Rehabilitation clinics treat people who have lost their walking after a stroke or a spinal injury. Two therapists now move the patient's legs by hand and tire within minutes. The clinics need a stationary gait rehabilitation exoskeleton trainer: powered leg braces over a treadmill, with lifting and body-weight support.

Patients arrive in wheelchairs, and an attendant pushes them in. A therapist must be able to work from at least one side. Staff must be able to move a leg by hand when power is off, and to lower a lifted patient without mains. The machine works indoors all day, in half-hour sessions, and is wiped down between patients.

The maker is a small machine builder. Sixty a year will not pay for hardened production tools, and two fitters assemble each machine.

| Need | Target or limit |
|---|---|
| Patient | up to 135 kg and 2,000 mm tall |
| Hip to knee; knee to ankle | 350–450 mm; 310–390 mm |
| Pelvis width | 320–420 mm |
| Hip travel; knee travel | 40° forward, 20° back; 0–75° |
| Walking speed | up to 3.5 km/h |
| Support while walking | 100–600 N, changing by under 50 N as the pelvis rises 25 mm |
| Lifting range | 900 mm |
| Space during a session | 3,000 long × 2,000 wide × 3,100 mm high |
| Mass | 700 kg |
| Supply | 220 V, 50 Hz, 16 A outlet; about 500 W in a usual session |
| Operator's display | 24 inch, VESA 100 mount |
| Electrical safety | IEC 60601-1 |
| Making cost | €30,000 |

## Design

**What the patient asks of the machine**

The heaviest patient hangs on the lift with 135 × 9.81 = 1,324 N. On the belt, at a friction of 0.2, he drags 265 N. His leg is about 16% of his mass, 21.6 kg, with its centre 0.40 m below the hip.

With 80 mm from ankle to sole, the brief's legs put the hip 740 to 920 mm over the belt. The leg frame must follow that height freely, yet also clear the way for a wheelchair.

**Getting a wheelchair in, and the legs round the patient**

| Choice | Alternative | Why it loses |
|---|---|---|
| Leg frame on a gate that swings 100° | Fixed frame, entry from the front | The chair would have to cross the 210 mm motor hood |
| One column beside the belt | Portal with a column each side | It shuts off the therapist's free side |
| 900 mm ramp at 11° | 1:12 ramp | 180 mm of height needs 2,160 mm; the machine grows to about 3,990 mm if it stays on during a session |
| Springs for body weight and leg frame | Counterweights | About 120 kg more takes an estimated 600 kg past the limit |
| Screw drives along the limbs | Motors on the joint axes | From the cheek at 273 mm, a 98 mm motor reaches 371 mm before any gearbox; the handrail arm begins at 390 mm |

The gate carries two parallel links, 550 mm long. They swing 81° and move the hips through 550 × (sin 65° + sin 16°) = 650 mm. At walking heights they lie nearly level, so the hips hardly move fore and aft. Two 800 N gas springs lift 550 to 660 N against an estimated 580 N of leg frame. This also saves a powered height axis.

**Support that stays even**

A 61 kg counterweight gives 600 N at rest. At 1.8 steps a second and 12.5 mm amplitude it accelerates at 1.6 m/s² and adds ±98 N, so it fails.

Instead, the rope runs under a sheave on a sprung carriage. Each of the two springs has 2.95 N/mm. The carriage moves half as far as the rope, so 25 mm of pelvis changes the pull by 12.5 × 2.95 = 37 N. A motor shifts the springs' upper seat by 200 mm. With the carriage at mid-travel, support runs from 2.95 × 30.5 = 90 N to 2.95 × 230.5 = 680 N.

For a full lift the carriage meets steel stops. For the patient alone the winch needs 1,324 N × 0.05 m = 66 N m and gives 100. Its worm gear is self-locking. A pull cord connects it straight to a battery for lowering.

The boom's load acts 510 mm from the column's face. Taken by the far row of four M12 screws alone, that is 1,324 × 510 / 245 / 4 = 690 N each.

**Four joints, one actuator**

The cost aim decides this: hips and knees share one design but for its rubber buffers, 240 a year, although the knees need less. A 1.27 N m servo turns a ball nut through 18 and 30 teeth. The 10 mm lead gives 2π × 1.27 × 30/18 / 0.010 = 1,330 N on a 70 mm lever, before losses. This lead can be driven backward and there is no brake, so staff should be able to move a dead leg.

| Joint | Needed | Drive setting, lasting / peak | Smallest effective lever | Motor's lasting torque there |
|---|---|---|---|---|
| Hip | 35 N m root mean square over a stride | 50 / 150 N m | 49 mm | 65 N m |
| Knee | 26 N m | 30 / 120 N m | 51 mm | 68 N m |

- Hip: (21.6 × 0.40 + 10.5 × 0.35) × 9.81 × 0.29 = 35 N m, root mean square, gravity only. The machine's 10.5 kg is an estimate.
- Knee: (8 × 0.25 + 3.5 × 0.20) × 9.81 = 26 N m, shank level.
- Speed: 370°/s at the knee asks 4,520 rpm of a 5,000 rpm motor.
- Force: the hip's peak puts 150 / 0.049 = 3.1 kN on a 5 kN load cell and two 6003 bearings.
- Structure: the 30 mm square thigh bar, weakened by index holes and stop slot, sees about 41 MPa at 150 N m.

Thigh and shank slide in 10 mm steps. An index pin sets the length and a clamp lever takes out the play.

**A low belt with its motor in front**

The gearbox is 92 mm across and the rollers are 80 mm, so the motor cannot lie between the belt's runs. It sits ahead of them under the hood. It gives 2.4 × 5 × 2 = 24 N m at the roller before losses; the patient asks 11. At 3.5 km/h it turns at about 2,260 rpm.

**Pieces for sixty machines a year**

| Family | Material | Process and what it asks |
|---|---|---|
| Base, links, gate | S235 tube | Sawn and welded, gate rails bent; link bearing seats bored after welding |
| Column, covers, boom | S235 sheet and plate | Laser and bending; ribs stiffen the 4 mm column |
| Cheeks, housings, thigh bars, shanks | 6061-T6 | Milled; their close bores need machining anyway |
| Thigh tubes | 6063-T6 | Extrusion, sawn and drilled; the 50 × 46 mm section needs its own die, to be priced against wire erosion from solid, as a cutter cannot reach through the 223 mm square bore |
| Shrouds | ABS | Vacuum formed in halves, with draft; no steel mould |
| Belt covers, seam strips | PA12 | Printed |
| Cuff hoops | 6061-T6 | Laser cut and bent, lined with felt |
| Pads | Plywood or aluminium backs, foam, vinyl leathercloth | Routed and covered |

Motors, ball screws, bearings, gas springs, belts and cabinet units are bought.

**Power that can stop the legs but still lower the patient**

An isolation transformer feeds 48 V and 24 V supplies. Two contactors in series cut the six servo drives. The hoist has its own 24 V feed, so with the gate open the legs and belt are dead but the lift still works. The palm switches take the torque off every drive; the cord still lowers the patient.

One loom per leg runs through the gate and up the links, with loops for their swing, and ends in plugs at the hip.

**Assembly and service**

1. Weld the base; fit deck, rollers and belts.
2. Fit ramp and covers, then column, winch and boom.
3. Hang the gate, links and pelvic frame.
4. Build the actuators and legs on the bench, and bolt each leg on with four M8 screws.
5. Fit handrails and spreader, lay the looms, zero the encoders and proof-load.

The column's bare shell weighs about 90 kg, so the two fitters need a hoist. Two doors open the column. The running belt is tensioned through slots in the ramp.

**Check against the brief**

| Target | Verdict |
|---|---|
| 135 kg, 2,000 mm | Lift and belt drives met; with the hoist right up, the hooks clear a 2,000 mm patient's head by about 120 mm unloaded and 30 mm under his full weight. Missed for large legs with the cuffs fitted: the thigh cuff is 126 mm wide inside and the calf cuff 100 mm, while a calf 420 mm round is 134 mm across, so both need larger hoops |
| Leg lengths | Met: 340–460 and 300–400 mm |
| Pelvis width | Met: 275–475 mm between pads |
| Joint travel | Drives met: hip 45° and 25°, knee 85°. With the longest thigh and the right rail fully down, its grip limits the hip to about 26°; the rail must be raised. A leg can crush a hand on a rail left in its way, so position switches must keep legs and belt dead unless both rails are fully raised. Their arms then lie 1,110 − 920 = 190 mm above the highest hip; the room this leaves for a hand has to be worked out for each hip width and thigh length |
| 3.5 km/h | Motor met: 2,260 of about 2,980 rpm (750 W at 2.4 N m). The model's belt setting, 1,330°/s, gives 3.43 km/h and must be 1,360°/s |
| Support | Range met by calculation: 90–680 N in the rope, of which the spreader's weight takes an estimated 50 N. Change not yet shown: the springs' 37 N leave 13 N for friction in sheaves, fairlead and carriage, to be worked out and measured |
| Lifting range | Met: 1,065 mm of rope, 975 mm once the carriage has risen to its stops |
| Lowering without mains | Provided; to be tested |
| Moving a dead leg by hand | To be tested |
| Wheelchair entry | Met for wheels within 648 mm, the gap between the light-barrier heads; the ramp needs an attendant. Not yet safe: at 11° the heaviest patient alone pushes back with 135 × 9.81 × sin 11° = 253 N, and the chair can run away. A removable 1:12 ramp must be laid over this one for entry and exit, which then take about 3,990 mm of floor |
| Therapist's access | Met on the left: the belt's side is open for about 890 mm between the motor hood and the post's cover |
| Space | Met: about 2,720 × 1,780 × 2,785 mm |
| Mass | Estimated 600 kg; to be weighed |
| Supply | 220 V met; 2,500 VA draws 11.4 A; 500 W to be tested |
| Display | Met: 24 inch, VESA 100 |
| IEC 60601-1 | To be tested |
| Wiping down | Pads met: vinyl. Missed at the cuffs, pelvic belt and spreader's hangers: felt and webbing soak up; closed-cell liners and coated straps are needed |
| All-day use | Not shown: the swinging legs' inertia must be added to the 35 and 26 N m, and the life of ball screws, rope and belts worked out |
| Cost | Not costed, and to be priced before release; the shared actuator, unpowered height axis and absence of steel moulds serve it |

These points stay open, the first two for the buyer to answer:

- The open gate reaches about 1.36 m right of the centre line, beyond the session width. Is that floor free at entry?
- The hips must be wound in before it opens, up to 50 turns a side, unless the rails are right down and the legs at their shortest. Is there time for this, or must the width get a quicker drive?
- Above 375 mm between pads, the handrails must be turned out; near full width they must also be raised. For walking they stand fully raised at every width, which is high for a short patient; a lower grip, clear of the thighs, must be designed.
- Below about 299 mm, the controller must keep hip extension plus knee flexion under 70°, or the right ankle cuff can reach the looms.

The model that follows does not yet have the long entry ramp, the handrail switches, the larger thigh and calf hoops or the wipeable liners and straps. The machine must not be released, and no patient may use it, until all four are fitted and tested, the open points here and in the table are settled, and the tests of lowering without mains, of moving a dead leg and to IEC 60601-1 are passed.

design.py (build123d, millimetres) builds the pieces and their assembly, and ends with product, the parts list, where each made piece names the folder of its shop programs. Its other words: bodies: what moves as one, the first standing still; joins: how the copies of a body hold; joints: a tree, each at 0 in the pose drawn; stops: copies that meet at the end of a range; loops: pins that close a linkage; couples: gears, screws, belts and cables; springs: their two ends; cables: drawn only; order: each copy with the way it comes from, and how far; show: about six seconds of the product at work; bends: pressed aside as the other moves; carries: the load of its use; yearly: how many are made in a year; spec: the ratings, loads, sizes and flows of such a product; drives: what moves each axis; tools: tool points with their payload; tolerances: datums, sizes and fits that matter, by piece. Part 1 of 6:

FILE: design.py
"""Gait rehabilitation trainer: treadmill, column with hoist, gate, parallelogram and two powered legs."""
import functools
import math

from build123d import *


# Treadmill
BELT_Z, BELT_W, BELT_T = 180, 580, 2
RAIL_X, RAIL_W, RAIL_H, RAIL_Z = 345, 50, 80, 48
RAIL_IN, RAIL_OUT, RAIL_TOP = RAIL_X - RAIL_W / 2, RAIL_X + RAIL_W / 2, RAIL_Z + RAIL_H
FRONT_Y, REAR_Y, HOOD_Y = -1400, 420, -1055  # the hood reaches over the drive roller to the deck
CROSS_Y = (-1360, -1265, -600, -130, 170, 380)
BED_Z, PLATE_T = 88, 12
BED_TOP = BED_Z + PLATE_T
ROLLER_D, ROLLER_HALF, ROLLER_Y, ROLLER_Z = 80, 295, (-1120, 360), 138
AXLE_SEAT_D, AXLE_SEAT = 19.96, (ROLLER_HALF - 20, RAIL_X + 18)  # ground to slide into the standing inner rings
CROWN_L, CROWN, HUB_SEAT = 75, 1, (73, 15)  # each roller tapers so much toward its ends, and centres the belt
DECK_Y, DECK_T, SLIDE_T, STRIP_T = (HOOD_Y, 315), 24, 1, 25
DECK_SCREW_Y, COVER_SCREW_Y, HOOD_SCREW_Y, SKIRT_SCREW_Z = (-980, -370, 240), (-1020, -850, 340), (-1350, -1210, -1085), 105
COVER_T, TREAD_PLATE_T, HOOD_Z = 2, 6, 210
TREAD_PLATE_Z = BELT_Z - COVER_T - TREAD_PLATE_T
TREAD_PITCH, TREAD_TEETH, TREAD_CENTRES, TREAD_BELT_W = 8, (24, 48), 173.3, 20  # for a 640-8M-20 belt
TREAD_MOTOR, TREAD_TAKE_UP = (-278, ROLLER_Y[0] - TREAD_CENTRES, ROLLER_Z), (-2, 3)
BRACKET_JAW, BRACKET_THROAT = 45, 34  # the motor bracket's fork passes the pulley's hub
RAMP_W, RAMP_L, RAMP_SLOPE, RAMP_BOLT, RAMP_WEBS = 820, 900, 11, (405, 105), (-180, 0, 180)  # bolt and webs
RIB_T, RIB_X = 8, RAIL_OUT - 5.5  # each tongue of the ramp stands 2.5 off the wall inside its rail
GUARD_SCREWS, GUARD_TRAVEL, KEY_SLOT = [(x, 12) for x in (-270, -90, 90, 270)], 15, (160, 250)  # along the ramp
FEET = [(-RAIL_X, -1360), (RAIL_X, -1360), (-RAIL_X, 300), (RAIL_X, 300), (-760, -600), (-760, -130), (RAIL_X, -520)]
PILLARS = {1: [(525, 110), (525, 230)], -1: [(-525, 230), (-740, 0), (-440, -620)]}
BARRIER, BARRIER_HOLE_X = (335, 278), 395  # light barrier across the belt, behind the longest stride
WING_T, LEDGE_L, LEDGE_Y = 3, 580, {1: (-165,), -1: (-165, -790)}

# Column, boom and hoist
ROPE_Y, ROPE_D, SHEAVE_R = -365, 6, 60
COLUMN_X, COLUMN_DEPTH, COLUMN_HALF, COLUMN_T = -510, 280, 300, 4  # depth and width
COLUMN_Z, COLUMN_TOP = BED_TOP + PLATE_T, 2580
FOOT_BOLTS = [(x, y) for x in (-60, -245) for y in (-255, -85, 85, 255)]
FOOT_DOWELS, FLOOR_HOLE = [(-245, -170), (-245, 170)], (-170, 0)
BOOM_BOLTS = [(x, y) for x in (-45, -140, -235) for y in (-110, 110)]
BOOM_Z, BOOM_TOP, BOOM_HALF, ARCH_Z, ARCH_R, SHEAVE_Z = 2600, 2780, 74, 2100, 440, 2695  # above the arch's foot
BOOM_TIP, BOOM_TIES = 50 - COLUMN_X, (-240, 200, 538)
FALL_X, SHELF_Z, ROD_PITCH, TRAVEL_Y = -130, (1100, 1770, 2030), 220, -85
PULLEY_BAR_Z, RELIEF_DROP, RELIEF_TRAVEL, PRELOAD_TRAVEL, RELIEF_BAR, RELIEF_ROD_L = 1270, 75, 45, 200, (45, 156), 655
SPRING_D, SPRING_WIRE, SPRING_COILS, SPRING_L, SPRING_FREE, SPRING_SEAT = 78, 6, 12, 362, 370, 4
PRELOAD_BAR_Z = PULLEY_BAR_Z + 30 + SPRING_L - 2 * SPRING_SEAT
DRUM_R, DRUM_Y, DRUM_Z, WINCH_RANGE = 50, 170, SHELF_Z[2] + 85, (-360, 860)
ROPE_WALK = (-6, 6)  # the rope wanders along the drum, so its holes in the upper shelf and the preload bar are slots
WINCH_BOLTS = [(x, DRUM_Y + y) for x in (-28, -72) for y in (-72, 72)]
DOOR_H, DOOR_T, DOOR_SCREW_X, DOOR_SCREW_Z = 1233, 1.5, -255, (400, 715, 1030)  # no screw lies behind the console
PANEL_X, PANEL_T, PANEL_SCREWS = -28, 4, [(y, z) for y in (-230, 230) for z in (200, 1030)]
CABINET = {  # unit: width, height, depth, places on the panel
    "Servo drive": (40, 140, 100, [(-215 + 60 * k, 900) for k in range(6)]), "Hoist drive": (70, 120, 60, [(175, 900)]),
    "Computer": (180, 150, 70, [(-155, 650)]), "Motion controller": (90, 130, 60, [(5, 650)]),
    "Safety relay": (45, 100, 110, [(95, 650)]), "Contactor": (45, 80, 90, [(155, 650), (215, 650)]),
    "Stop relay": (26, 100, 100, [(122, 900)]), "Lowering relay": (60, 56, 70, [(-208, 510)]),
    "Loom terminal": (45, 64, 45, [(155, 765), (215, 765)]),
    "Transformer": (210, 230, 130, [(150, 385)]), "Drive supply": (127, 295, 55, [(-24, 385)]),
    "Control supply": (60, 180, 100, [(-123, 370)]), "Battery": (100, 150, 95, [(-208, 370)])}
INLET, FAN, LOOM_GLANDS, LATCH_GLAND = (-190, 260), (-170, 880), [(-178, 765), (-218, 765)], (-215, 1190)  # in the rear wall
INLET_HALF, LOOM_HOLE, SKIN_HOLE, PENDANT, PENDANT_GLAND = (17, 32, 24), 32, 40, (-200, 890), (-200, 620)
INLET_SCREWS = [(INLET[0] + s * INLET_HALF[2], INLET[1]) for s in (-1, 1)]
LOW_GLAND, CORD_GLAND, CLEAT_Z, EARTH, FRAME_EARTH = (-30, 148), (65, 830), 1712, (120, 230), (-130, 180)
DISPLAY, DISPLAY_BRACKET_T, TRAY = (-240, 1450), 8, (-272, 1045)  # on the front wall, from where the operator sees the patient
DISPLAY_BOLTS = [(DISPLAY[0] + x, DISPLAY[1] + z) for x in (20, 95) for z in (-40, 40)]
DISPLAY_GLAND, CONSOLE_GLAND = (-205, 1210), (-125, 1080)

# Spreader
SPREADER_Z, SPREADER_YAW, SPREADER_TILT = 1738, 8, 4.5
HOOK_X, SPREADER_HALF, SPREADER_T, HOOK_DROP, HOOK_TWIST = 182, 112, 21, 90, -58
CORE_T, CORE_ARM, CORE_NOSE, NOSE_R = 12, 31, 21, 10  # half widths of an arm and of its rounded noses
BRIDGE_Y, BRIDGE_HALF, BRIDGE_T, BRIDGE_SCREW_X = 78, 10, 6, 25
HANGER_W, HANGER_END, EYE_W, EYE_L, EYE_R, EYE_LAPS = 38, 56, 22, 49, 13, (34, 55)

# Gate and parallelogram
HINGE, HINGE_Z, GATE_OPEN = (-590, 120), (535, 1205), 100  # the right leg swings round its handrail post, and ends clear of the way in
LATCH_R, LATCH_STROKE, LATCH_BODY_H, SENSOR_DROP, GUSSET_H = 250, 25, 40, 10, 300
GATE_Y, GATE_R, GATE_END, GATE_Z, GATE_TUBE, SKIN_T = 742, 270, 155, (550, 1190), 50, 1.5
HANDLE, HANDLE_R = (-168, 885), 88
LINK_L, LINK_ANGLE, LINK_SWING, LINK_Y, LINK_Z, LINK_TUBE = 550, 65, 81, 645, (640, 900), 60
FORK_IN, FORK_OUT, BOSS_HALF = 41, 51, 39
GAS_ARM, GAS_FOOT, GAS_X, GAS_L, GAS_STROKE, PARK_R, BUFFER_R = 450, (590, 740), 70, 605, 250, 110, 80

# Pelvic frame
HOLDER_Y, HOLDER_Z, GUIDE_Y, GUIDE_Z, WIDTH_SCREW_Z, GUIDE_HALF = 340, (1085, 1725), 380, (1490, 1695), 1645, 145
SIDE_X, SIDE_T, WIDTH_RANGE, GUIDE_BUSH_L = 179, 20, (0, 100), 36
MAST_Y, MAST_TOP, SLIDER_Z, PAD_RANGE, PAD_PEG = 430, 2015, 1850, (-15, 120), -20  # range and peg
BACK_PAD, HEAD_PAD = (215, 1562), (222, 1830)  # y of the board's back, z of the middle
BACK_RANGE, BACK_LEVER_Y, BACK_FLAT = (-10, 30), HOLDER_Y - 63, 10.5
BACK_OUTLINE = [(-114, -107, 40), (114, -107, 40), (104, 116, 40), (0, 98, 150), (-104, 116, 40)]
HEAD_OUTLINE = [(-68, -133, 45), (68, -133, 45), (65, 133, 52), (-65, 133, 52)]
HIP_PAD_OUTLINE = [(-62, -46, 28), (88, -46, 28), (88, 46, 28), (-62, 46, 28)]
PAD_PLATE_T, STANDOFF_NECK, PELVIC_Y, PELVIC_W = 8, (12, 2.5), -40, 40

# Legs: (y, z) from the hip or the knee axis
LEG_X, HIP_Z, THIGH_L, THIGH_TRAVEL, SHANK_L, SHANK_TRAVEL, HOLE_PITCH = 240, 1545, 340, 120, 300, 100, 10
OVERRUN = 0.5  # a stop lies so far behind the last index hole
HIP_RANGE, KNEE_RANGE, KNEE_POSE, LIFTER_RANGE, LIFTER_POSE = (-45, 25), (0, 85), {1: 34, -1: 0}, (-90, 16), {1: 15, -1: 0}
LEVER, HIP_LEVER_ANGLE, KNEE_LEVER_ANGLE = 70, -64, 140
HIP_TRUNNION, KNEE_TRUNNION = (175, -32), (-60, 160)
BAR, CHEEK_X = 30, (25, 33, 41)
BEAM_BOLTS = [(y, z) for y in (316, 348) for z in (-16, 26)]
BEAM_DOWELS, KNEE_DOWELS = [(332, -18), (332, 28)], [(6, 75), (6, 155)]
TUBE_Z, TUBE_HALF, TUBE_SCREW_Z, THIGH_PIN_Z, THIGH_STOP_Z = (35, 258), 23, (55, 95, 135, 175), 178, 245
THIGH_CLAMP, SHANK_CLAMP, SHANK_COVER_T = (8, 210), (0, -177), 4  # (x, z): amid each slide's shortest overlap
SHANK_END, SHANK_PIN_Z, SHANK_STOP_Z, SHANK_COVER_SCREWS = -205, -175, -160, [(x, z) for x in (-10.5, 10.5) for z in (-60, -148, -195)]
LIFTER_Y, LIFTER_Z, LIFTER_X, LIFTER_L, LIFTER_T, LIFTER_PEG = -176, -100, 8, 170, 6, (-11, -13)
CUFFS = {"Thigh": (71, 115, 23, 140), "Calf": (58, -120, 18, 125), "Ankle": (51, 55 - SHANK_L, 7, 125)}  # radius, z, seat y, inward offset
HOOP_H, HOOP_T, HOOP_TAB, HOOP_WRAP, LINER_T, WASHER_PLATE_T = 40, 4, 30, 35, 8, 3
CUFF_ROD_D, CUFF_ROD_X, CUFF_SEAT_L, MOUNT_ROD_Y, LEVER_WALL = 16, 35, 30, 14, 7
STRAPS = {"Thigh": (72, 500), "Calf": (40, 300), "Ankle": (40, 380)}  # width and length, alike on both legs
STRAP_T, SHELL_T, SEAM_GAP = 3, 2, 0.25
HIP_SHELL = dict(crown=(150, -2), high=55, full=4, rim=[
    (-40, 0), (-29, -27), (-5, -39), (25, -43), (60, -58), (100, -79), (150, -87), (230, -86), (283, -73),
    (302, -30), (302, 25), (283, 67), (230, 80), (140, 80), (70, 70), (10, 51), (-27, 30)])
THIGH_SHELL = dict(crown=(-70, 145), high=58, full=3.2, rim=[
    (-55, -74), (-15, -69), (14, -50), (27, -5), (30, 70), (30, 150), (28, 220), (16, 271), (-12, 292), (-60, 297),
    (-110, 295), (-150, 276), (-171, 232), (-174, 160), (-168, 85), (-151, 15), (-126, -42), (-96, -68)])
HIP_SHELL_SCREWS, THIGH_SHELL_SCREWS = [(104, -2), (126, -2), (200, -2)], [(-72, 120), (-72, 186)]
HIP_LOOM_HOLE, THIGH_LOOM_HOLE = ((-2.7, 45.6), 115), ((-137.1, 285.5), 119)  # place, and the way out in degrees
LOOM_D, KNEE_CABLE_D = 22, 16  # conduits 22 x 18 for cables of 8, 8 and 7, which need 16.6, and 16 x 13 for 8 and 4
ENTRY_D = KNEE_CABLE_D + 4
SEAM_SCREW_Z = {"Thigh": (15, 200), "Hip": (2,)}

# Ball screw actuator: z along the screw, x toward the motor, origin at the trunnion
MOTOR_X, MOTOR_PCD, LEG_TEETH, LEAD, HOUSING_HALF, NUT_PCD = 61.8, 70, (18, 30), 10, 31.25, 38
MOTOR_TAKE_UP, SCREW_L, BUFFER_L = (-3, 1), 160, {"Knee": 12, "Hip": 20}
END_BUFFER_L, REACH = {"Knee": 13.1, "Hip": 19}, (102, SCREW_L + 62)  # from the trunnion to the clevis pin, without the buffers
HOUSING_OUTLINE = [(-29, -HOUSING_HALF, 6), (94, -HOUSING_HALF, 6), (94, HOUSING_HALF, 6), (-29, HOUSING_HALF, 6)]
COVER_SCREWS, BOARD_AT, BOARD_SIZE, BOARD_HOLES = [(22, -27), (22, 27)], (58, 0, 56), (56, 44), [(x, y) for x in (-24, 24) for y in (-18, 18)]
PLUGS = {"cell": (-8, 16), "encoder": (-6, -16), "loom": (22, 0)}

# Handrails
POST, POST_TOP, POST_LEVER_Z, HEAD_Z, ARM_Z = (420, 170), 765, 700, (950, 1075), 1020
COLLAR_SCREWS, CONE_PIN, CLAMP_H, CLAMP_EAR = [(0, 680), (0, 720)], -30, 30, (16, 48)
CLAMP_HINGE = (18, 6, 10)  # degrees ahead of the middle, wall and width of the clamp's two flexures
CONE_SPIGOT, GRIP_PIN_D, GRIP_BORE, POST_KEY, KEY_X, SWIVEL_PEG = 70, 12, 20, (665, 735), (14.8, 23.8), (12, 15)
POST_BOLTS = [(x, y) for x in (-28, 60) for y in (-50, 50)]
ARM_L, CONE_L, GRIP_CORNER, GRIP_L, GRIP_BEND, SLEEVE_D = 430, 45, 722, 322, 60, 42
RAIL_SWIVEL, GRIP_ROLL, RAIL_LIFT, SWIVEL_MID, SWIVEL_HALF = {1: 0, -1: 9}, {1: 0, -1: 20}, (-185, 300), 5, 8.8  # raised, a rail passes over the hip shroud, out of the thigh's way
STOP_AT, STOP_HALF, SADDLE_H, STOP_BASE_H, SEAT_D = 622, 38, 26, 19, SLEEVE_D - 0.6
PLAY_SCREW = (-50, -17)  # in the collar's rim: angle, and height from its top

STEEL, ALU, INOX, TURNING = "mild steel S235", "aluminium 6061-T6", "stainless steel 304", "steel C45"
WHITE, BLACK, SHROUD, VINYL, WEBBING = "#ecebe6 paint", "black paint", "#f1f0ec plastic", "#232325 plastic", "#0e0e0f plastic"
PITCH = {3: 0.5, 4: 0.7, 5: 0.8, 6: 1, 8: 1.25, 10: 1.5, 12: 1.75, 16: 2}
HTD = {5: (0.57, 3, 2.1), 8: (0.69, 5.2, 3.4)}  # pitch: pitch line over a pulley's tips, width and depth of its grooves
SUNK_HEAD = 2.24  # diameters across an ISO 10642 head
X, Y, Z, CUT = Vector(1, 0, 0), Vector(0, 1, 0), Vector(0, 0, 1), Mode.SUBTRACT
SIDES = (1, -1)  # the patient's left and right


# ---------------------------------------------------------------- sketches and features

def polar(r, angle, about=(0, 0)):
    return about[0] + r * math.cos(math.radians(angle)), about[1] + r * math.sin(math.radians(angle))


def circle_of(pcd, count=4, start=45, about=(0, 0)):
    return [polar(pcd / 2, start + 360 * k / count, about) for k in range(count)]


def rect(u0, u1, v0, v1, r=0):
    return [(u0, v0, r), (u1, v0, r), (u1, v1, r), (u0, v1, r)]


def slot(d, place, first, last):
    """A hole drawn out along u, from first to last."""
    return rect(place[0] + first - d / 2, place[0] + last + d / 2, place[1] - d / 2, place[1] + d / 2, d / 2)


def spot(axis, level, uv):
    """The point at a level along an axis; uv are the other two coordinates, in the order x, y, z."""
    return Vector(level, uv[0], uv[1]) if axis.X else Vector(uv[0], level, uv[1]) if axis.Y else Vector(uv[0], uv[1], level)


def outline(corners):
    """A face through corners (u, v) or (u, v, radius)."""
    points, runs = [Vector(*c[:2]) for c in corners], []
    for k, (p, c) in enumerate(zip(points, corners)):
        a, b = (points[k - 1] - p).normalized(), (points[(k + 1) % len(points)] - p).normalized()
        r, half = c[2] if len(c) > 2 else 0, math.radians(a.get_angle(b)) / 2
        runs.append([p + a * (r / math.tan(half)), p + (a + b).normalized() * (r / math.sin(half) - r), p + b * (r / math.tan(half))] if r else [p])
    with BuildSketch() as sketch:
        with BuildLine():
            for before, run in zip(runs[-1:] + runs, runs):
                if (run[0] - before[-1]).length > 1e-6:
                    Line(before[-1], run[0])
                if len(run) == 3:
                    ThreePointArc(*run)
        make_face()
    return sketch.sketch.face()


def beside(corners, by, closed=True):
    """The same corners moved to the right of their direction of travel: outward on an anticlockwise outline."""
    points, moved = [Vector(*c[:2]) for c in corners], []
    for k, (p, c) in enumerate(zip(points, corners)):
        a, b = (p - points[k - 1]).normalized(), (points[(k + 1) % len(points)] - p).normalized()
        if not closed:
            a, b = b if k == 0 else a, a if k == len(points) - 1 else b
        q = p + (a + b).cross(Z) * (by / (1 + a.dot(b)))
        moved.append((q.X, q.Y, c[2] + by * math.copysign(1, a.cross(b).Z) if len(c) > 2 and c[2] else 0))
    return moved


def band(path, t):
    """The section of a bent sheet: one face follows the path, the other lies t to its right."""
    return list(path) + beside(path, t, closed=False)[::-1]


def slab(corners, axis, a, b, mode=Mode.ADD):
    """Extrudes an outline from a to b along X, Y or Z."""
    plane = Plane.YZ.offset(a) if axis.X else Plane.XZ.offset(-a) if axis.Y else Plane.XY.offset(a)
    extrude(plane * outline(corners), amount=abs(b - a), dir=axis * math.copysign(1, b - a), mode=mode)


def rounds(d, axis, a, b, places=((0, 0),), mode=Mode.ADD):
    with Locations(*[Plane(spot(axis, (a + b) / 2, uv), z_dir=axis) for uv in places]):
        Cylinder(d / 2, abs(b - a), mode=mode)


def holes(d, axis, a, b, places=((0, 0),)):
    rounds(d, axis, a, b, places, CUT)


def tapped(d, axis, a, b, places=((0, 0),)):
    """Blind threads from a to b, with the tap drill three pitches deeper."""
    holes(d, axis, a, b, places)
    holes(round(d - PITCH[d] + 0.01, 1), axis, a, b + math.copysign(3 * PITCH[d], b - a), places)


def countersunk(d, out, level, places):
    """Through holes for countersunk screws of d, in the face that looks that way."""
    with Locations(*[Plane(spot(out, level, uv), z_dir=out) for uv in places]):
        CounterSinkHole(d / 2 + 0.25, SUNK_HEAD * d / 2, counter_sink_angle=90)


def turned(profile, mode=Mode.ADD):
    """Revolves corners (diameter, z) or (diameter, z, radius) about Z."""
    revolve(Plane.XZ * outline([(c[0] / 2, *c[1:]) for c in profile]), Axis.Z, mode=mode)


def ring(d, bore, a, b):
    turned([(bore, a), (d, a), (d, b), (bore, b)])


def hexagon(flats):
    return circle_of(flats / math.cos(math.pi / 6), 6, 0)


def box_tube(w, h, wall, a, b):
    slab(rect(-w / 2, w / 2, -h / 2, h / 2, wall + 1), Z, a, b)
    slab(rect(wall - w / 2, w / 2 - wall, wall - h / 2, h / 2 - wall, 1), Z, a, b, CUT)


def tray(corners, skirts, t, relief=0):
    """A sheet under z = 0, its corners anticlockwise, with skirts {edge: depth} folded down at a radius of t."""
    slab(corners, Z, -t, 0)
    for k, depth in skirts.items():
        a, b = Vector(*corners[k][:2]), Vector(*corners[(k + 1) % len(corners)][:2])
        along = (b - a).normalized()
        section = Plane(a + along * relief, x_dir=along.cross(Z), z_dir=-along) * outline(
            [(0, 0), (2 * t, 0, 2 * t), (2 * t, -depth), (t, -depth), (t, -t, t), (0, -t)])
        extrude(section, amount=(b - a).length - 2 * relief, dir=along)


def belt_loop(r0, r1, span, t, a, b):
    """A closed belt round wheels at the origin and at x = span."""
    # a toothed belt is drawn as its back alone
    lean = math.degrees(math.acos((r0 - r1) / span))
    for grow, mode in ((t, Mode.ADD), (0, CUT)):
        near, far = [polar(r0 + grow, w) for w in (lean, 180, -lean)], [polar(r1 + grow, w, (span, 0)) for w in (-lean, 0, lean)]
        with BuildSketch(Plane.XY.offset(a)) as loop:
            with BuildLine():
                ThreePointArc(*near)
                Line(near[2], far[0])
                ThreePointArc(*far)
                Line(far[2], near[0])
            make_face()
        extrude(loop.sketch, amount=b - a, dir=Z, mode=mode)


def pulley_r(teeth, pitch=5):
    """Tip radius of an HTD pulley."""
    return teeth * pitch / math.tau - HTD[pitch][0]


def pulley_teeth(teeth, a, b, pitch=5):
    tips, (_, groove, depth) = 2 * pulley_r(teeth, pitch), HTD[pitch]
    rounds(tips, Z, a, b)
    holes(groove, Z, a, b, circle_of(tips + groove - 2 * depth, teeth, 0))


def cushion(corners, a, b, r):
    with BuildPart() as p:
        slab(corners, Z, a, b)
        fillet(p.edges().group_by(Axis.Z)[-1], r)
    return p.part


def pad_cover(corners, high, r):
    """Leather cloth, 1 thick, drawn over a pad and down its board."""
    with BuildPart() as p:
        add(cushion(corners, 0, high, r))
        add(cushion(beside(corners, -1), -1, high - 1, r - 1), mode=CUT)
    return p.part


def shroud_body(rim, crown, high, full, inset=0.0, below=0.0):
    """Half a shroud on its seam plane: the rim shrinks toward a small flat crown along a superellipse, with draft."""
    edge, middle, sections = Edge.make_spline([Vector(*c) for c in rim], periodic=True), Vector(*crown), []
    points = [(edge @ (k / 48) - middle, (edge % (k / 48)).cross(Z)) for k in range(48)]
    levels = [[c ** (2 / full) for c in polar(1, turn)] for turn in (0, 1, 4, 9, 18, 29, 41, 52, 62, 71, 79)]
    for size, rise in levels:
        lean, share = math.atan(1.9 * (rise / size) ** (full - 1)), rise / levels[-1][1]
        z = high * share - below * (1 - share) - inset * (math.sin(lean) if share < 1 else 1)
        sections.append(Wire([Edge.make_spline([middle + q * size * (1 - 0.03 * rise) - out * inset * math.cos(lean) + Z * z for q, out in points], periodic=True)]))
    return Solid.make_loft(sections)


def rim_hole(d, place, z=0):
    """A hole through a shroud's wall, at or near its seam."""
    with Locations(Plane((*place[0], z), z_dir=(*polar(1, place[1]), 0))):
        Cylinder(d / 2, 24, mode=CUT)


def mirrored(part, about=Plane.YZ):
    with BuildPart() as p:
        add(part)
        mirror(about=about, mode=Mode.REPLACE)
    return p.part


# ---------------------------------------------------------------- the parts list

PIECES = {}


def listed(entry):
    def keep(make):
        folder = make.__name__.removeprefix("make_")
        PIECES[folder.replace("_", " ").capitalize()] = entry if "bought" in entry else {"folder": folder, **entry}
        return functools.cache(make)
    return keep


def made(material, finish, **more):
    return listed({"material": material, "finish": finish, **more})


def bought(name, finish, grams=None, **more):
    return listed({"bought": name, "finish": finish, **({"grams": grams} if grams else {}), **more})


def thread(d, a, b, places=((0, 0),), male=False, pitch=None, axis=Z):
    return [{"male": male, "d": d, "pitch": pitch or PITCH[d], "from": list(spot(axis, a, uv)), "to": list(spot(axis, b, uv))} for uv in places]


# ---------------------------------------------------------------- standard parts

STANDARDS = {"Cap": "ISO4762", "Button": "ISO7380", "Countersunk": "ISO10642", "Set": "ISO4026", "Tapping": "TAPPING"}
KEY = {3: 2.5, 4: 3, 5: 4, 6: 5, 8: 6, 10: 8, 12: 10, 16: 14}


def shank(d, length):
    return [(0, -length), (0.76 * d, -length), (d, 0.12 * d - length), (d, 0)]


@functools.cache
def make_cap_screw(d, length):
    head = {3: 5.5, 4: 7, 5: 8.5, 6: 10, 8: 13, 10: 16, 12: 18, 16: 24}[d]
    with BuildPart() as p:
        turned(shank(d, length) + [(head, 0), (head, 0.9 * d), (0.9 * head, d), (0, d)])
        slab(hexagon(KEY[d]), Z, 0.45 * d, d, CUT)
    return p.part


@functools.cache
def make_button_screw(d, length):
    head, high = {4: 7.6, 5: 9.5, 6: 10.5, 8: 14}[d], 0.55 * d
    with BuildPart() as p:
        turned(shank(d, length) + [(head, 0), (head, 0.15 * high), (0.8 * head, 0.62 * high), (0.45 * head, high), (0, high)])
        slab(hexagon(0.62 * d), Z, 0.4 * high, high, CUT)
    return p.part


@functools.cache
def make_countersunk_screw(d, length):
    with BuildPart() as p:
        turned(shank(d, length)[:-1] + [(d, (1 - SUNK_HEAD) * d / 2), (SUNK_HEAD * d, 0), (0, 0)])
        slab(hexagon(0.62 * d), Z, -0.44 * d, 0, CUT)
    return p.part


@functools.cache
def make_set_screw(d, length):
    with BuildPart() as p:
        turned(shank(d, length) + [(0, 0)])
        slab(hexagon(d / 2), Z, -0.4 * d, 0, CUT)
    return p.part


@functools.cache
def make_tapping_screw(d, length):
    with BuildPart() as p:
        turned([(0, -length), (0.2 * d, -length), (d, 0.8 * d - length), (d, 0), (1.9 * d, 0), (1.9 * d, 0.48 * d), (1.25 * d, 0.83 * d), (0, 0.83 * d)])
        for u, v in ((0.45 * d, 0.1 * d), (0.1 * d, 0.45 * d)):
            slab(rect(-u, u, -v, v), Z, 0.4 * d, d, CUT)
    return p.part


def shoulder_screw(d, length, shoulder, head):
    top = shoulder + d - 1
    with BuildPart() as p:
        turned(shank(d, length) + [(d + 1.98, 0), (d + 1.98, shoulder), (head, shoulder), (head, top), (0, top)])
        slab(hexagon(d / 2 + 1), Z, top - d / 2, top, CUT)
    return p.part


def hex_nut(d, flats, high, collar=0):
    with BuildPart() as p:
        slab(hexagon(flats), Z, 0, high)
        if collar:
            rounds(flats - 1, Z, high, high + collar)
        holes(d, Z, 0, high + collar)
    return p.part


def plain_ring(d, bore, length):
    with BuildPart() as p:
        ring(d, bore, 0, length)
    return p.part


def revolved(profile):
    with BuildPart() as p:
        turned(profile)
    return p.part


def cut_tube(w, h, wall, length):
    with BuildPart() as p:
        box_tube(w, h, wall, 0, length)
    return p.part


def plate(corners, t, *drilled, axis=Z):
    """A flat piece from 0 to t along the axis, with (diameter, places) drilled through."""
    with BuildPart() as p:
        slab(corners, axis, 0, t)
        for d, places in drilled:
            holes(d, axis, 0, t, places)
    return p.part


def flanged_bush(bore, d, length, flange, t):
    """The flange stands on z = 0, the sleeve points down."""
    return revolved([(bore, -length), (d - 0.6, -length), (d, 0.5 - length), (d, 0), (flange, 0), (flange, t), (bore, t)])


@bought("BEARING 6003", "steel")
def make_pivot_bearing_inner():
    return plain_ring(22.8, 17, 10)


@bought("BEARING 6003", "steel")
def make_pivot_bearing_outer():
    return plain_ring(35, 23.2, 10)


@bought("BEARING 6204", "steel")
def make_roller_bearing_inner():
    return plain_ring(28.6, 20, 14)


@bought("BEARING 6204", "steel")
def make_roller_bearing_outer():
    return plain_ring(47, 29.1, 14)


@bought("angular contact ball bearing 71806, 30 x 42 x 7", "steel", 10)
def make_nut_bearing_inner():
    return plain_ring(34, 30, 7)


@bought("angular contact ball bearing 71806, 30 x 42 x 7", "steel", 16)
def make_nut_bearing_outer():
    return plain_ring(42, 34.2, 7)


@bought("ISO4032 M6", "zinc steel")
def make_eye_nut():
    return hex_nut(6, 10, 5.2)


@bought("ISO4032 M12", "zinc steel")
def make_foot_nut():
    return hex_nut(12, 18, 10.8)


@bought("ISO7040 M12", "zinc steel")
def make_terminal_nut():
    return hex_nut(12, 18, 10.8, 3.6)


@bought("CLINCH M4", "zinc steel")
def make_clinch_nut():
    return revolved([(4, -0.9), (5.4, -0.9), (5.4, 0), (7.9, 0), (7.9, 2), (4, 2)])


def rivet_nut(d, hole, length):
    # the bulge that setting raises behind the wall is left off
    return revolved([(d, -length), (hole - 0.6, -length), (hole + 0.04, 1 - length), (hole + 0.04, 0), (d, 0)])


@bought("knurled flush blind rivet nut M5 for a 7 hole", "zinc steel", 2, threads=thread(5, 0, -11.5))
def make_small_rivet_nut():
    return rivet_nut(5, 7, 11.5)


@bought("knurled flush blind rivet nut M6 for a 9 hole", "zinc steel", 3, threads=thread(6, 0, -13))
def make_large_rivet_nut():
    return rivet_nut(6, 9, 13)


@bought("shim ring 17 x 22 x 1", "steel", material="spring steel")
def make_shim_ring():
    return plain_ring(22, 17.1, 1)


@bought("set collar with bearing shoulder, bore 20, M6", "blackened steel", 70, threads=thread(6, 10, 18, [(0, 7)], axis=X))
def make_shaft_collar():
    with BuildPart() as p:
        turned([(20, 0), (27, 0), (27, 1), (36, 1), (36, 14), (20, 14)])
        holes(6, X, 0, 18, [(0, 7)])
    return p.part


@bought("index plunger M10x1, pin 6, stroke 8, with its spring", "stainless steel", 14, threads=thread(10, 0, -7, male=True, pitch=1))
def make_plunger_body():
    with BuildPart() as p:
        rounds(10, Z, -7, 0)
        slab(hexagon(13), Z, 0, 12)
        holes(6.05, Z, -7, 12)
    return p.part


@bought("index plunger M10x1, pin 6, stroke 8, with its spring", "black plastic", 12)
def make_plunger_pin():
    return revolved([(0, -15), (5, -15), (6, -14.5), (6, 12), (13, 12), (13, 19), (22, 22), (22, 28, 2), (0, 28)])


def latch_body(high):
    with BuildPart() as p:
        rounds(20, Z, -10, 0)
        slab(hexagon(22), Z, 0, high)
        holes(12.05, Z, -10, high)
    return p.part


def latch_pin(tip, knob):
    return revolved([(0, tip), (10, tip), (12, tip + 1), (12, knob), (20, knob), (20, knob + 12), (33, knob + 17), (33, knob + 27, 4), (0, knob + 27)])


@bought("index plunger M20x1.5, pin 12, stroke 14, with its spring", "stainless steel", 70, threads=thread(20, 0, -10, male=True, pitch=1.5))
def make_latch_body():
    return latch_body(26)


@bought("index plunger M20x1.5, pin 12, stroke 14, with its spring", "black plastic", 65)
def make_latch_pin():
    return latch_pin(-29, 26)


LONG_LATCH = f"index plunger M20x1.5, extended pin 12, stroke {LATCH_STROKE}, with its spring"


@bought(LONG_LATCH, "stainless steel", 100, threads=thread(20, 0, -10, male=True, pitch=1.5))
def make_long_latch_body():
    return latch_body(LATCH_BODY_H)


@bought(LONG_LATCH, "black plastic", 85)
def make_long_latch_pin():
    """It reaches through the gate's quadrant, down to the latch sensor."""
    return latch_pin(-PLATE_T - 2 - LATCH_STROKE, LATCH_BODY_H)


def clamp_lever(d, stud, reach):
    """The stud's tip is at z = 0; the handle points along x."""
    with BuildPart() as p:
        turned([(0, 0), (d - 1.5, 0), (d, 0.8), (d, stud), (1.8 * d, stud), (2.3 * d, stud + d), (2.2 * d, stud + 3.2 * d, 2), (0, stud + 3.2 * d)])
        slab([(0, stud + 1.4 * d), (reach / 2, stud + 2.9 * d, 30), (reach, stud + 3.4 * d, 2), (reach, stud + 4.5 * d, 3),
              (reach / 2, stud + 4.2 * d, 30), (0, stud + 3 * d)], Y, -0.75 * d, 0.75 * d)
    return p.part


@bought("adjustable clamp lever M6x10", "black plastic", 30, threads=thread(6, 10, 0, male=True))
def make_small_clamp_lever():
    return clamp_lever(6, 10, 45)


@bought("adjustable clamp lever M8x25", "black plastic", 65, threads=thread(8, 25, 0, male=True))
def make_clamp_lever():
    return clamp_lever(8, 25, 65)


@bought("adjustable clamp lever M8x16 with brass tip", "black plastic", 60, threads=thread(8, 16, 0, male=True))
def make_slide_clamp_lever():
    """80 N on it press a leg's slide against the far wall with 2.8 kN: at full length the thigh's does not rock under 130 N m, the shank's under 75."""
    return clamp_lever(8, 16, 65)


@bought("adjustable clamp lever M12x32 with axial ball bearing, handle 108", "black plastic", 230, threads=thread(12, 32, 0, male=True))
def make_large_clamp_lever():
    with BuildPart() as p:
        add(clamp_lever(12, 40, 108))
        rounds(25, Z, 32, 40)
    return p.part


def dowel(d, length):
    return revolved([(0, 0), (0.8 * d, 0), (d, 0.1 * d), (d, length - 0.1 * d), (0.8 * d, length), (0, length)])


@made(INOX, "stainless steel")
def make_pin_cap():
    return plain_ring(25, 6.6, 2)


def pivot_pin(grip):
    """A headed 17 g6 pin; its cap and screw draw the fork onto the bearings' inner rings."""
    with BuildPart() as p:
        turned([(0, 1.3 - grip), (15.8, 1.3 - grip), (16.99, 2 - grip), (16.99, 0), (24, 0), (24, 2.5), (23, 3), (0, 3)])
        tapped(6, Z, 1.3 - grip, 14 - grip)
    return p.part


def bearing_boss(d, width, stock=0):
    """Two H7 seats for 6003 bearings, each against a shoulder."""
    half = [(30, width / 2 - 10), (35 - stock, width / 2 - 10), (35 - stock, (width - stock - 1) / 2), (36, width / 2), (d - 1, width / 2), (d, width / 2 - 1)]
    return revolved(half + [(dia, -z) for dia, z in half[::-1]])


# ---------------------------------------------------------------- base and treadmill (under the covers

@made(STEEL, WHITE)
def make_left_side_rail():
    with BuildPart() as p:
        slab(rect(-RAIL_W / 2, RAIL_W / 2, 0, RAIL_H, 4), Y, FRONT_Y, REAR_Y)
        slab(rect(3 - RAIL_W / 2, RAIL_W / 2 - 3, 3, RAIL_H - 3, 1), Y, FRONT_Y, REAR_Y, CUT)
        holes(9, Z, RAIL_H - 3, RAIL_H, [(0, y) for y in DECK_SCREW_Y])
        holes(14, Z, 0, 3, [(0, y) for x, y in FEET if x == RAIL_X])
        holes(14, X, -RAIL_W / 2, RAIL_W / 2, circle_of(80, about=(TREAD_MOTOR[1], ROLLER_Z - RAIL_Z))[2:])  # the key's way to the motor's lower screws
        holes(7, X, RAIL_W / 2 - 3, RAIL_W / 2, [(y, SKIRT_SCREW_Z - RAIL_Z) for y in COVER_SCREW_Y + HOOD_SCREW_Y])
        holes(12, X, RAIL_W / 2 - 3, RAIL_W / 2, [(RAMP_BOLT[0], RAMP_BOLT[1] - RAIL_Z)])
    return p.part


@made(STEEL, WHITE)
def make_right_side_rail():
    return mirrored(make_left_side_rail())


@made(STEEL, WHITE)
def make_cross_member():
    return cut_tube(80, 40, 3, 2 * RAIL_IN)


@made(STEEL, WHITE)
def make_column_outrigger():
    with BuildPart() as p:
        box_tube(80, 40, 3, 0, 420)
        holes(14, Y, 17, 20, [(0, -min(FEET)[0] - RAIL_OUT)])
    return p.part


@made(STEEL, WHITE)
def make_post_outrigger():
    return cut_tube(80, 40, 3, 170)


def post_bolts(s):
    return [(s * (POST[0] + x), POST[1] + y) for x, y in POST_BOLTS]


def on_column(places):
    return [(COLUMN_X + x, ROPE_Y + y) for x, y in places]


@made(STEEL, WHITE)
def make_column_bed():
    corners = [(-RAIL_OUT, -668), (-RAIL_OUT, 250), (-560, 250, 10), (-792, 40, 10), (-792, -668, 10)]
    return plate(corners, PLATE_T, (12, on_column(FOOT_BOLTS)), (8, on_column(FOOT_DOWELS)), (10, post_bolts(-1)), (80, on_column([FLOOR_HOLE])))


@made(STEEL, WHITE)
def make_post_bed():
    return plate(rect(RAIL_OUT, 545, 90, 250), PLATE_T, (10, post_bolts(1)))


@made(STEEL, WHITE)
def make_foot_pad():
    return plate(rect(-18, 18, -25, 25, 5), PLATE_T, (12, [(0, 0)]))


@bought("levelling foot M12, 70 across, rubber sole", "black rubber", 160, material="steel C45", threads=thread(12, 20, 66, male=True))
def make_levelling_foot():
    with BuildPart() as p:
        turned([(0, 0), (70, 0), (70, 7), (26, 14), (12, 14), (12, 66), (0, 66)])
        slab(hexagon(17), Z, 14, 20)
    return p.part


@made(STEEL, WHITE)
def make_axle_lug():
    """The rear two also carry the tread plates."""
    high = TREAD_PLATE_Z - RAIL_TOP
    return plate([(-18, 0), (18, 0), (18, high, 4), (-18, high, 4)], 10, (9, [(0, ROLLER_Z - RAIL_TOP)]), axis=Y)


@made(STEEL, WHITE)
def make_motor_bracket():
    """The motor enters the fork with its pulley on, and slides in the slots to tension the drive belt."""
    low, jaw, throat = BED_Z - TREAD_MOTOR[2], BRACKET_JAW, BRACKET_THROAT / 2
    with BuildPart() as p:
        slab([(-100, low), (jaw, low), (jaw, -throat, 5), (0, -throat), (0, throat), (jaw, throat, 5), (jaw, 52, 15), (-50, 52, 15)], X, 0, 10)
        slab(slot(50.4, (0, 0), *TREAD_TAKE_UP), X, 0, 10, CUT)
        for place in circle_of(80):
            slab(slot(7.2, place, *TREAD_TAKE_UP), X, 0, 10, CUT)
    return p.part


TREAD_GEARMOTOR = "servo gear motor 48 V 750 W 2.4 N m with encoder and planetary gearbox 5:1"


@bought(TREAD_GEARMOTOR, BLACK, 5100, threads=thread(6, 0, -14, circle_of(80)))
def make_treadmill_motor():
    with BuildPart() as p:
        turned([(19.2, -10), (19.2, 3), (50, 3), (50, 0), (92, 0), (92, -85), (0, -85), (0, -10)])
        slab(rect(-40, 40, -40, 40, 8), Z, -225, -85)
        holes(6, Z, -14, 0, circle_of(80))
    return p.part


@bought(TREAD_GEARMOTOR, "steel", 110)
def make_treadmill_motor_shaft():
    with BuildPart() as p:
        rounds(19, Z, -10, 37)
        slab(rect(7, 12, -3, 3), Z, 12, 36)  # DIN 6885 key 6 x 6
    return p.part


@bought("timing pulley HTD 8M, 24 teeth, one flange, bore 19 with keyway", "aluminium", 150, threads=thread(4, 9.5, 16, [(0, 12)], axis=Y))
def make_treadmill_motor_pulley():
    with BuildPart() as p:
        pulley_teeth(TREAD_TEETH[0], 17, 39, TREAD_PITCH)
        rounds(32, Z, 7, 17)
        rounds(66, Z, 16, 17)
        holes(19, Z, 7, 39)
        slab(rect(7, 12.3, -3, 3), Z, 7, 39, CUT)
        holes(4, Y, 8, 16, [(0, 12)])
    return p.part


@bought("timing pulley HTD 8M, 48 teeth, one flange, bore 42, four holes on 58", "aluminium", 580)
def make_roller_pulley():
    with BuildPart() as p:
        pulley_teeth(TREAD_TEETH[1], 0, 22, TREAD_PITCH)
        rounds(127, Z, 22, 23)
        holes(42, Z, 0, 23)
        holes(5.5, Z, 0, 23, circle_of(58))
        holes(9.5, Z, 15, 23, circle_of(58))
    return p.part


@bought("high-torque toothed belt HTD 640-8M-20, glass cord", "black rubber", 75, material="rubber")
def make_treadmill_drive_belt():
    with BuildPart() as p:
        belt_loop(*[pulley_r(teeth, TREAD_PITCH) for teeth in TREAD_TEETH], TREAD_CENTRES, 2.6, 18, 18 + TREAD_BELT_W)
    return p.part


@made(STEEL, "zinc steel")
def make_roller_tube():
    end, (seat, depth) = ROLLER_HALF - CROWN_L, HUB_SEAT
    half = [(72, end - depth - 1), (seat, end - depth - 1), (seat, end - 0.5), (seat + 1, end), (ROLLER_D, end)]
    return revolved(half + [(d, -z) for d, z in half[::-1]])


@made(STEEL, "zinc steel")
def make_roller_hub():
    spigot, end = HUB_SEAT[0] - 0.08, -CROWN_L - HUB_SEAT[1]
    with BuildPart() as p:
        turned([(40, -22), (66, -22), (66, end), (spigot - 2, end), (spigot, end + 1), (spigot, -CROWN_L), (ROLLER_D, -CROWN_L), (ROLLER_D - CROWN, 0),
                (48, 0), (47, -0.5), (47, -14), (40, -14)])
        tapped(5, Z, 0, -12, circle_of(58))
    return p.part


@made(TURNING, "blackened steel")
def make_roller_axle():
    with BuildPart() as p:
        rounds(AXLE_SEAT_D, X, -AXLE_SEAT[1], AXLE_SEAT[1])
        rounds(20, X, -AXLE_SEAT[0], AXLE_SEAT[0])
        holes(8, Y, -10, 10, [(s * RAIL_X, 0) for s in SIDES])
    return p.part


@bought("endless running belt, PVC on polyester, 580 x 3200 x 2", "#2a2a2b rubber", 4250, material="rubber")
def make_running_belt():
    """Drawn tensioned, 0.35% longer than it is made."""
    with BuildPart() as p:
        belt_loop(ROLLER_D / 2, ROLLER_D / 2, ROLLER_Y[1] - ROLLER_Y[0], BELT_T, -BELT_W / 2, BELT_W / 2)
    return p.part


@made("rubber NR", "black rubber")
def make_cushion_strip():
    return plate(rect(-20, 20, *DECK_Y), STRIP_T, (20, [(0, y) for y in DECK_SCREW_Y]))


DECK_OUTLINE, DECK_SCREWS = rect(-RAIL_X - 20, RAIL_X + 20, *DECK_Y), [(s * RAIL_X, y) for s in SIDES for y in DECK_SCREW_Y]
BARRIER_SCREWS = [(s * BARRIER[0], BARRIER[1] + y) for s in SIDES for y in (-22, 22)]


@made("plywood", BLACK)
def make_deck():
    with BuildPart() as p:
        slab(DECK_OUTLINE, Z, 0, DECK_T)
        holes(6.6, Z, 0, DECK_T, DECK_SCREWS)
        holes(3, Z, DECK_T - 14, DECK_T, BARRIER_SCREWS)
    return p.part

@made("phenolic laminate", "black plastic")
def make_slide_sheet():
    """The deck's waxed face: at a friction of 0.2, a 135 kg patient drags 270 N, 11 N m at the roller."""
    return plate(DECK_OUTLINE, SLIDE_T, (8, DECK_SCREWS), (5, BARRIER_SCREWS))


def side_cover(s, notch_from):
    with BuildPart() as p:
        slab([(s * x, z, *r) for x, z, *r in band([(297, BELT_Z), (RAIL_OUT + COVER_T, BELT_Z, 2 * COVER_T), (RAIL_OUT + COVER_T, 40)], COVER_T)], Y, HOOD_Y, REAR_Y)
        slab(rect(notch_from, 270, 20, 120, 5), X, s * 360, s * 380, CUT)
        holes(5.5, X, s * 360, s * 380, [(y, SKIRT_SCREW_Z) for y in COVER_SCREW_Y])
        holes(12, X, s * 360, s * 380, [RAMP_BOLT])
        holes(6.6, Z, 170, BELT_Z, [(s * RAIL_X, y) for y in DECK_SCREW_Y])
        holes(4.5, Z, 170, BELT_Z, [(s * BARRIER[0], BARRIER[1] + y) for y in (-22, 22)])
    return p.part


@made(STEEL, WHITE)
def make_left_side_cover():
    return side_cover(1, 70)


@made(STEEL, WHITE)
def make_right_side_cover():
    return side_cover(-1, -690)


@made(STEEL, WHITE)
def make_tread_plate():
    """Stitch-welded under a side cover, it bridges from the deck's end to the axle lug: 55 MPa under a wheel of 1 kN."""
    return plate(rect(-31, 31, DECK_Y[1] + 4, REAR_Y - 4, 5), TREAD_PLATE_T)


def wing(s, corners, skirts):
    with BuildPart() as p:
        tray(corners, dict.fromkeys(skirts, 140), WING_T, 4)
        holes(82, Z, -WING_T, 0, [(s * POST[0], POST[1])])
        holes(6.6, Z, -WING_T, 0, PILLARS[s])
        holes(22, Z, -WING_T, 0, [(s * BARRIER_HOLE_X, BARRIER[1])])
    return p.part


@made(STEEL, WHITE)
def make_left_wing_cover():
    return wing(1, [(373, -170), (380, -170), (562, 20), (562, 275), (410, REAR_Y), (373, REAR_Y)], (1, 2, 3))


@made(STEEL, WHITE)
def make_right_wing_cover():
    return wing(-1, [(-373, REAR_Y), (-410, REAR_Y), (-796, 90), (-796, -63), (COLUMN_X + 4, -63), (COLUMN_X + 4, -675), (-380, -800), (-373, -800)], (1, 2, 5))


@made(STEEL, WHITE)
def make_wing_ledge():
    """It carries a wing's inner edge, so that staff can stand there."""
    return plate(rect(-3, 3, -20, 0), LEDGE_L, axis=Y)


@made(STEEL, WHITE)
def make_wing_pillar():
    with BuildPart() as p:
        rounds(16, Z, BED_TOP + WING_T - BELT_Z, 0)
        tapped(6, Z, 0, -14)
    return p.part


@made(STEEL, WHITE)
def make_motor_hood():
    with BuildPart() as p:
        tray(rect(2 - RAIL_OUT, RAIL_OUT - 2, FRONT_Y, HOOD_Y - 5), {0: 170, 1: 170, 2: 25, 3: 170}, 2)
        holes(5.5, X, -380, 380, [(y, SKIRT_SCREW_Z - HOOD_Z) for y in HOOD_SCREW_Y])
        for k in range(-5, 6):
            slab(rect(30 * k - 3, 30 * k + 3, -80, -30, 3), Y, FRONT_Y - 5, FRONT_Y, CUT)
    return p.part


@bought("through-beam light barrier 24 V, one head", "black plastic", 30)
def make_light_barrier():
    with BuildPart() as p:
        slab(rect(-10, 10, -28, 28, 4), Z, 0, 4)
        slab(rect(-10, 10, -15, 15, 2), Z, 4, 20)
        rounds(9, X, -11, -10, [(0, 10)])
        holes(4.5, Z, 0, 4, [(0, -22), (0, 22)])
    return p.part


def ramp_slots(width, a, b):
    """Slots for the nip guard's screws, and the long key's way to the two screws that tension and track the belt."""
    for x, y in GUARD_SCREWS:
        slab(rect(x - width / 2, x + width / 2, y - width / 2, y + GUARD_TRAVEL + width / 2, width / 2), Z, a, b, CUT)
    for s in SIDES:
        slab(rect(s * RAIL_X - 5, s * RAIL_X + 5, *KEY_SLOT, 5), Z, a, b, CUT)


@made(STEEL, WHITE)
def make_ramp_plate():
    with BuildPart() as p:
        slab(band([(RAMP_W / 2, 28), (RAMP_W / 2, -3, 6), (-RAMP_W / 2, -3, 6), (-RAMP_W / 2, 28)], 3), Y, 0, RAMP_L)
        ramp_slots(6.6, -3, 0)
    return p.part


RAMP_AT = Pos(0, REAR_Y + 5, BELT_Z - 3) * Rot(-RAMP_SLOPE, 0, 0)


def under_ramp(along):
    point = (RAMP_AT * Pos(0, along, -3)).position
    return point.Y, point.Z


RAMP_TOE = [under_ramp(RAMP_L - 40), (under_ramp(RAMP_L - 40)[0], 0)]


@made(STEEL, WHITE)
def make_ramp_rib():
    top, low, high, tip = under_ramp(10), RAIL_Z + 5, RAIL_TOP - 5, REAR_Y - 50
    tongue = [(REAR_Y + 1, 0), (REAR_Y + 1, low), (tip, low, 8), (tip, high, 8), (top[0], high, 8)]
    return plate([*tongue, top, *RAMP_TOE], RIB_T, (8, [RAMP_BOLT]), axis=X)


@bought("shoulder screw ISO 7379 10 x 10, M8", "blackened steel", 19, threads=thread(8, 0, -13, male=True))
def make_ramp_screw():
    """Tight in a tongue and loose in the rail, it pins the ramp without drawing the two together."""
    return shoulder_screw(8, 13, 10, 16)


@made(STEEL, WHITE)
def make_ramp_web():
    top = under_ramp(25 + GUARD_TRAVEL)
    return plate([(top[0], 0), top, *RAMP_TOE], 3, axis=X)


@made(STEEL, WHITE)
def make_nip_guard():
    """It leaves 5 mm where the belt runs down round the rear roller, and is set back with the roller."""
    with BuildPart() as p:
        slab(rect(-34, 22, -9, -3), X, -ROLLER_HALF, ROLLER_HALF)
        holes(6, Z, -9, -3, GUARD_SCREWS)
    return p.part


@made("rubber", "#2f2f30 rubber")
def make_ramp_mat():
    with BuildPart() as p:
        slab(rect(8 - RAMP_W / 2, RAMP_W / 2 - 8, 0, RAMP_L, 5), Z, 0, 3)
        ramp_slots(12, 0, 3)
    return p.part


# ---------------------------------------------------------------- column, from the middle of its inner face (inside

def door_screws():
    return [(DOOR_SCREW_X, COLUMN_Z + 1 + k * DOOR_H + z) for k in (0, 1) for z in DOOR_SCREW_Z]


def fan_screws():
    return [(FAN[0] + x, FAN[1] + z) for x in (-35.75, 35.75) for z in (-35.75, 35.75)]


@made(STEEL, "#d9d9d6 paint")
def make_column_shell():
    rear, front = ((Y, s * (COLUMN_HALF - COLUMN_T), s * COLUMN_HALF) for s in SIDES)
    w, h = INLET_HALF[0] + 0.5, INLET_HALF[1] + 0.5
    with BuildPart() as p:
        slab(band([(-COLUMN_DEPTH, COLUMN_HALF), (0, COLUMN_HALF, 12), (0, -COLUMN_HALF, 12), (-COLUMN_DEPTH, -COLUMN_HALF)], COLUMN_T), Z, COLUMN_Z, COLUMN_TOP)
        holes(4.5, Y, -COLUMN_HALF, COLUMN_HALF, door_screws())
        holes(6.6, *front, DISPLAY_BOLTS)
        holes(9, *front, TRAY_SCREWS)
        holes(22, *front, [DISPLAY_GLAND, CONSOLE_GLAND, PENDANT_GLAND])
        holes(22, *rear, [LATCH_GLAND])
        holes(LOOM_HOLE, *rear, LOOM_GLANDS)
        holes(22, X, -COLUMN_T, 0, [LOW_GLAND, CORD_GLAND])
        holes(6.6, X, -COLUMN_T, 0, [(15, CLEAT_Z)])
        holes(4, *rear, fan_screws() + INLET_SCREWS)
        slab(rect(INLET[0] - w, INLET[0] + w, INLET[1] - h, INLET[1] + h, 2), *rear, CUT)
        for k in range(-2, 3):
            slab(rect(FAN[0] - 28, FAN[0] + 28, FAN[1] + 12 * k - 3, FAN[1] + 12 * k + 3, 3), *rear, CUT)
    return p.part


@made(STEEL, WHITE)
def make_column_foot():
    return plate(rect(-COLUMN_DEPTH, 0, -COLUMN_HALF, COLUMN_HALF, 12), PLATE_T, (13.5, FOOT_BOLTS), (8, FOOT_DOWELS), (80, [FLOOR_HOLE]), (4, [FRAME_EARTH]))


@bought("ISO7089 M12", "zinc steel")
def make_column_washer():
    return plain_ring(24, 13, 2.5)


@bought("ISO2338 8x24", "steel")
def make_column_dowel():
    return revolved([(0, 0), (7, 0), (8, 1), (8, 23), (7, 24), (0, 24)])


@made(STEEL, WHITE)
def make_column_head():
    return plate(rect(-COLUMN_DEPTH, 0, -COLUMN_HALF, COLUMN_HALF, 12), 10, (10, BOOM_BOLTS), (60, [(FALL_X, 0)]))


RELIEF = (FALL_X, SHEAVE_R)
GUIDE_RODS = [(FALL_X, SHEAVE_R + s * ROD_PITCH / 2) for s in SIDES]
ROD_SOCKET_SCREWS = [(x + s * 22, y) for x, y in GUIDE_RODS for s in SIDES]
FALLS = [(FALL_X, 0), (FALL_X, 2 * SHEAVE_R)]


def shelf(*drilled):
    side = COLUMN_HALF - COLUMN_T
    return plate([(-COLUMN_T, 20 - side), (-COLUMN_T, side - 20), (-24, side), (-190, side), (-190, -side), (-24, -side)], 10, *drilled)


@made(STEEL, WHITE)
def make_lower_shelf():
    return shelf((9, GUIDE_RODS), (4, [(FALL_X + x, TRAVEL_Y) for x in (-26, 26)]))


@made(STEEL, WHITE)
def make_upper_shelf():
    with BuildPart() as p:
        add(shelf((32, GUIDE_RODS), (6, ROD_SOCKET_SCREWS), (20, FALLS[:1]), (50.4, [RELIEF]), (5, circle_of(MOTOR_PCD, about=RELIEF))))
        slab(slot(20, FALLS[1], *ROPE_WALK), Z, 0, 10, CUT)
    return p.part


@made(STEEL, WHITE)
def make_winch_shelf():
    with BuildPart() as p:
        add(shelf((8, WINCH_BOLTS)))
        slab(rect(FALL_X - 34, FALL_X + 34, -34, 2 * SHEAVE_R + 34, 15), Z, 0, 10, CUT)
    return p.part


@made(STEEL, WHITE)
def make_column_rib():
    """It backs the upper hinge lug and ties the column's three walls together; the relief unit goes into its mouth."""
    throat, lip = (-45, 215), (-200, 260)
    with BuildPart() as p:
        add(shelf())
        slab([(*throat, 25), lip, (lip[0], -lip[1]), (throat[0], -throat[1], 25)], Z, 0, 10, CUT)
    return p.part


@made(STEEL, WHITE)
def make_hinge_rib():
    """It backs the lower hinge lug, and runs round behind the electrics panel."""
    with BuildPart() as p:
        add(shelf())
        slab(rect(-COLUMN_DEPTH, PANEL_X + PANEL_T + 3, -264, 264, 6), Z, 0, 10, CUT)
    return p.part


JAW_H = 30


def jaws(travel, below=JAW_H, above=JAW_H):
    """A bar's edge runs between the two."""
    top, tip, throat = 30 + travel, FALL_X + 30, FALL_X + RELIEF_BAR[0] + 5
    return plate([(-COLUMN_T, -below), (-COLUMN_T, top + above), (tip, top + above, 8), (tip, top), (throat, top, 3), (throat, 0, 3), (tip, 0), (tip, -below, 8)], 10, axis=Y)


@made(STEEL, WHITE)
def make_relief_stop():
    """It carries the lifted patient: it stands on the column's rib and reaches up to the preload stop."""
    return jaws(RELIEF_TRAVEL, PULLEY_BAR_Z - LUG_Z[1], PRELOAD_BAR_Z - PRELOAD_TRAVEL - JAW_H - (PULLEY_BAR_Z + 30 + RELIEF_TRAVEL))


@made(STEEL, WHITE)
def make_preload_stop():
    return jaws(PRELOAD_TRAVEL)


@made(STEEL, WHITE)
def make_panel_bar():
    return plate(rect(-255, 255, -10, 10), 20, (6, [(y, 0) for y, _ in PANEL_SCREWS[::2]]), axis=X)


@made(STEEL, WHITE)
def make_column_door():
    side = COLUMN_HALF - COLUMN_T
    with BuildPart() as p:
        slab(band([(40, -side), (0, -side, 2 * DOOR_T), (0, side, 2 * DOOR_T), (40, side)], DOOR_T), Z, 0, DOOR_H - 1)
        holes(5.4, Y, -side, side, [(COLUMN_DEPTH + DOOR_SCREW_X, z) for z in DOOR_SCREW_Z])
        for k in range(6):
            slab(rect(-120, 120, 100 + 16 * k, 106 + 16 * k, 3), X, 0, DOOR_T, CUT)
    return p.part


def ears(unit):
    return [(y, z + s * (CABINET[unit][1] / 2 + 9)) for y, z in CABINET[unit][3] for s in SIDES]


@made("galvanised steel DX51D", "zinc steel")
def make_electrics_panel():
    return plate(rect(-260, 260, 180, 1050, 5), PANEL_T, (6.6, PANEL_SCREWS), (4, [e for unit in CABINET for e in ears(unit)] + [EARTH]), axis=X)


def cabinet_unit(unit):
    """A case with two mounting ears on z = 0 and a plug-in terminal strip on its front."""
    w, h, depth, _ = CABINET[unit]
    with BuildPart() as p:
        slab(rect(-w / 2, w / 2, -h / 2 - 16, h / 2 + 16, 3), Z, 0, 2)
        slab(rect(-w / 2, w / 2, -h / 2, h / 2), Z, 2, depth - 10)
        slab(rect(-12, 12, 8 - h / 2, h / 2 - 8), Z, depth - 10, depth)
        holes(4.5, Z, 0, 2, [(0, s * (h / 2 + 9)) for s in SIDES])
    return p.part


@bought("servo drive 48 V, 20 A lasting, 50 A peak, CANopen, safe torque off", "dark grey paint", 450)
def make_servo_drive():
    return cabinet_unit("Servo drive")


@bought("four-quadrant DC drive 24 V 15 A with safe torque off, brake output and inputs for a pendant", "dark grey paint", 350)
def make_hoist_drive():
    return cabinet_unit("Hoist drive")


@bought("fanless industrial computer 24 V 35 W", "aluminium", 1800)
def make_computer():
    return cabinet_unit("Computer")


@bought("motion controller 24 V 8 W, CANopen, analogue and encoder inputs", "grey plastic", 400)
def make_motion_controller():
    return cabinet_unit("Motion controller")


@bought("two-channel safety relay 24 V, four sensor inputs, contactor monitoring, status output", "yellow plastic", 250)
def make_safety_relay():
    return cabinet_unit("Safety relay")


@bought("two-channel emergency stop relay 24 V, two safety outputs", "yellow plastic", 180)
def make_stop_relay():
    return cabinet_unit("Stop relay")


@bought("three-pole changeover power relay 24 V DC 25 A, coil 24 V with diode", "grey plastic", 150)
def make_lowering_relay():
    """At rest it joins the winch's motor and brake to their drive; while the cord is pulled, straight to the battery, downward."""
    return cabinet_unit("Lowering relay")


@bought("two-pole DC contactor 60 V 80 A with mirror contact, coil 24 V with diode", "grey plastic", 520)
def make_contactor():
    return cabinet_unit("Contactor")


@bought("plug-in terminal block, 8 poles 32 A and 28 signal poles", "green plastic", 150)
def make_loom_terminal():
    return cabinet_unit("Loom terminal")
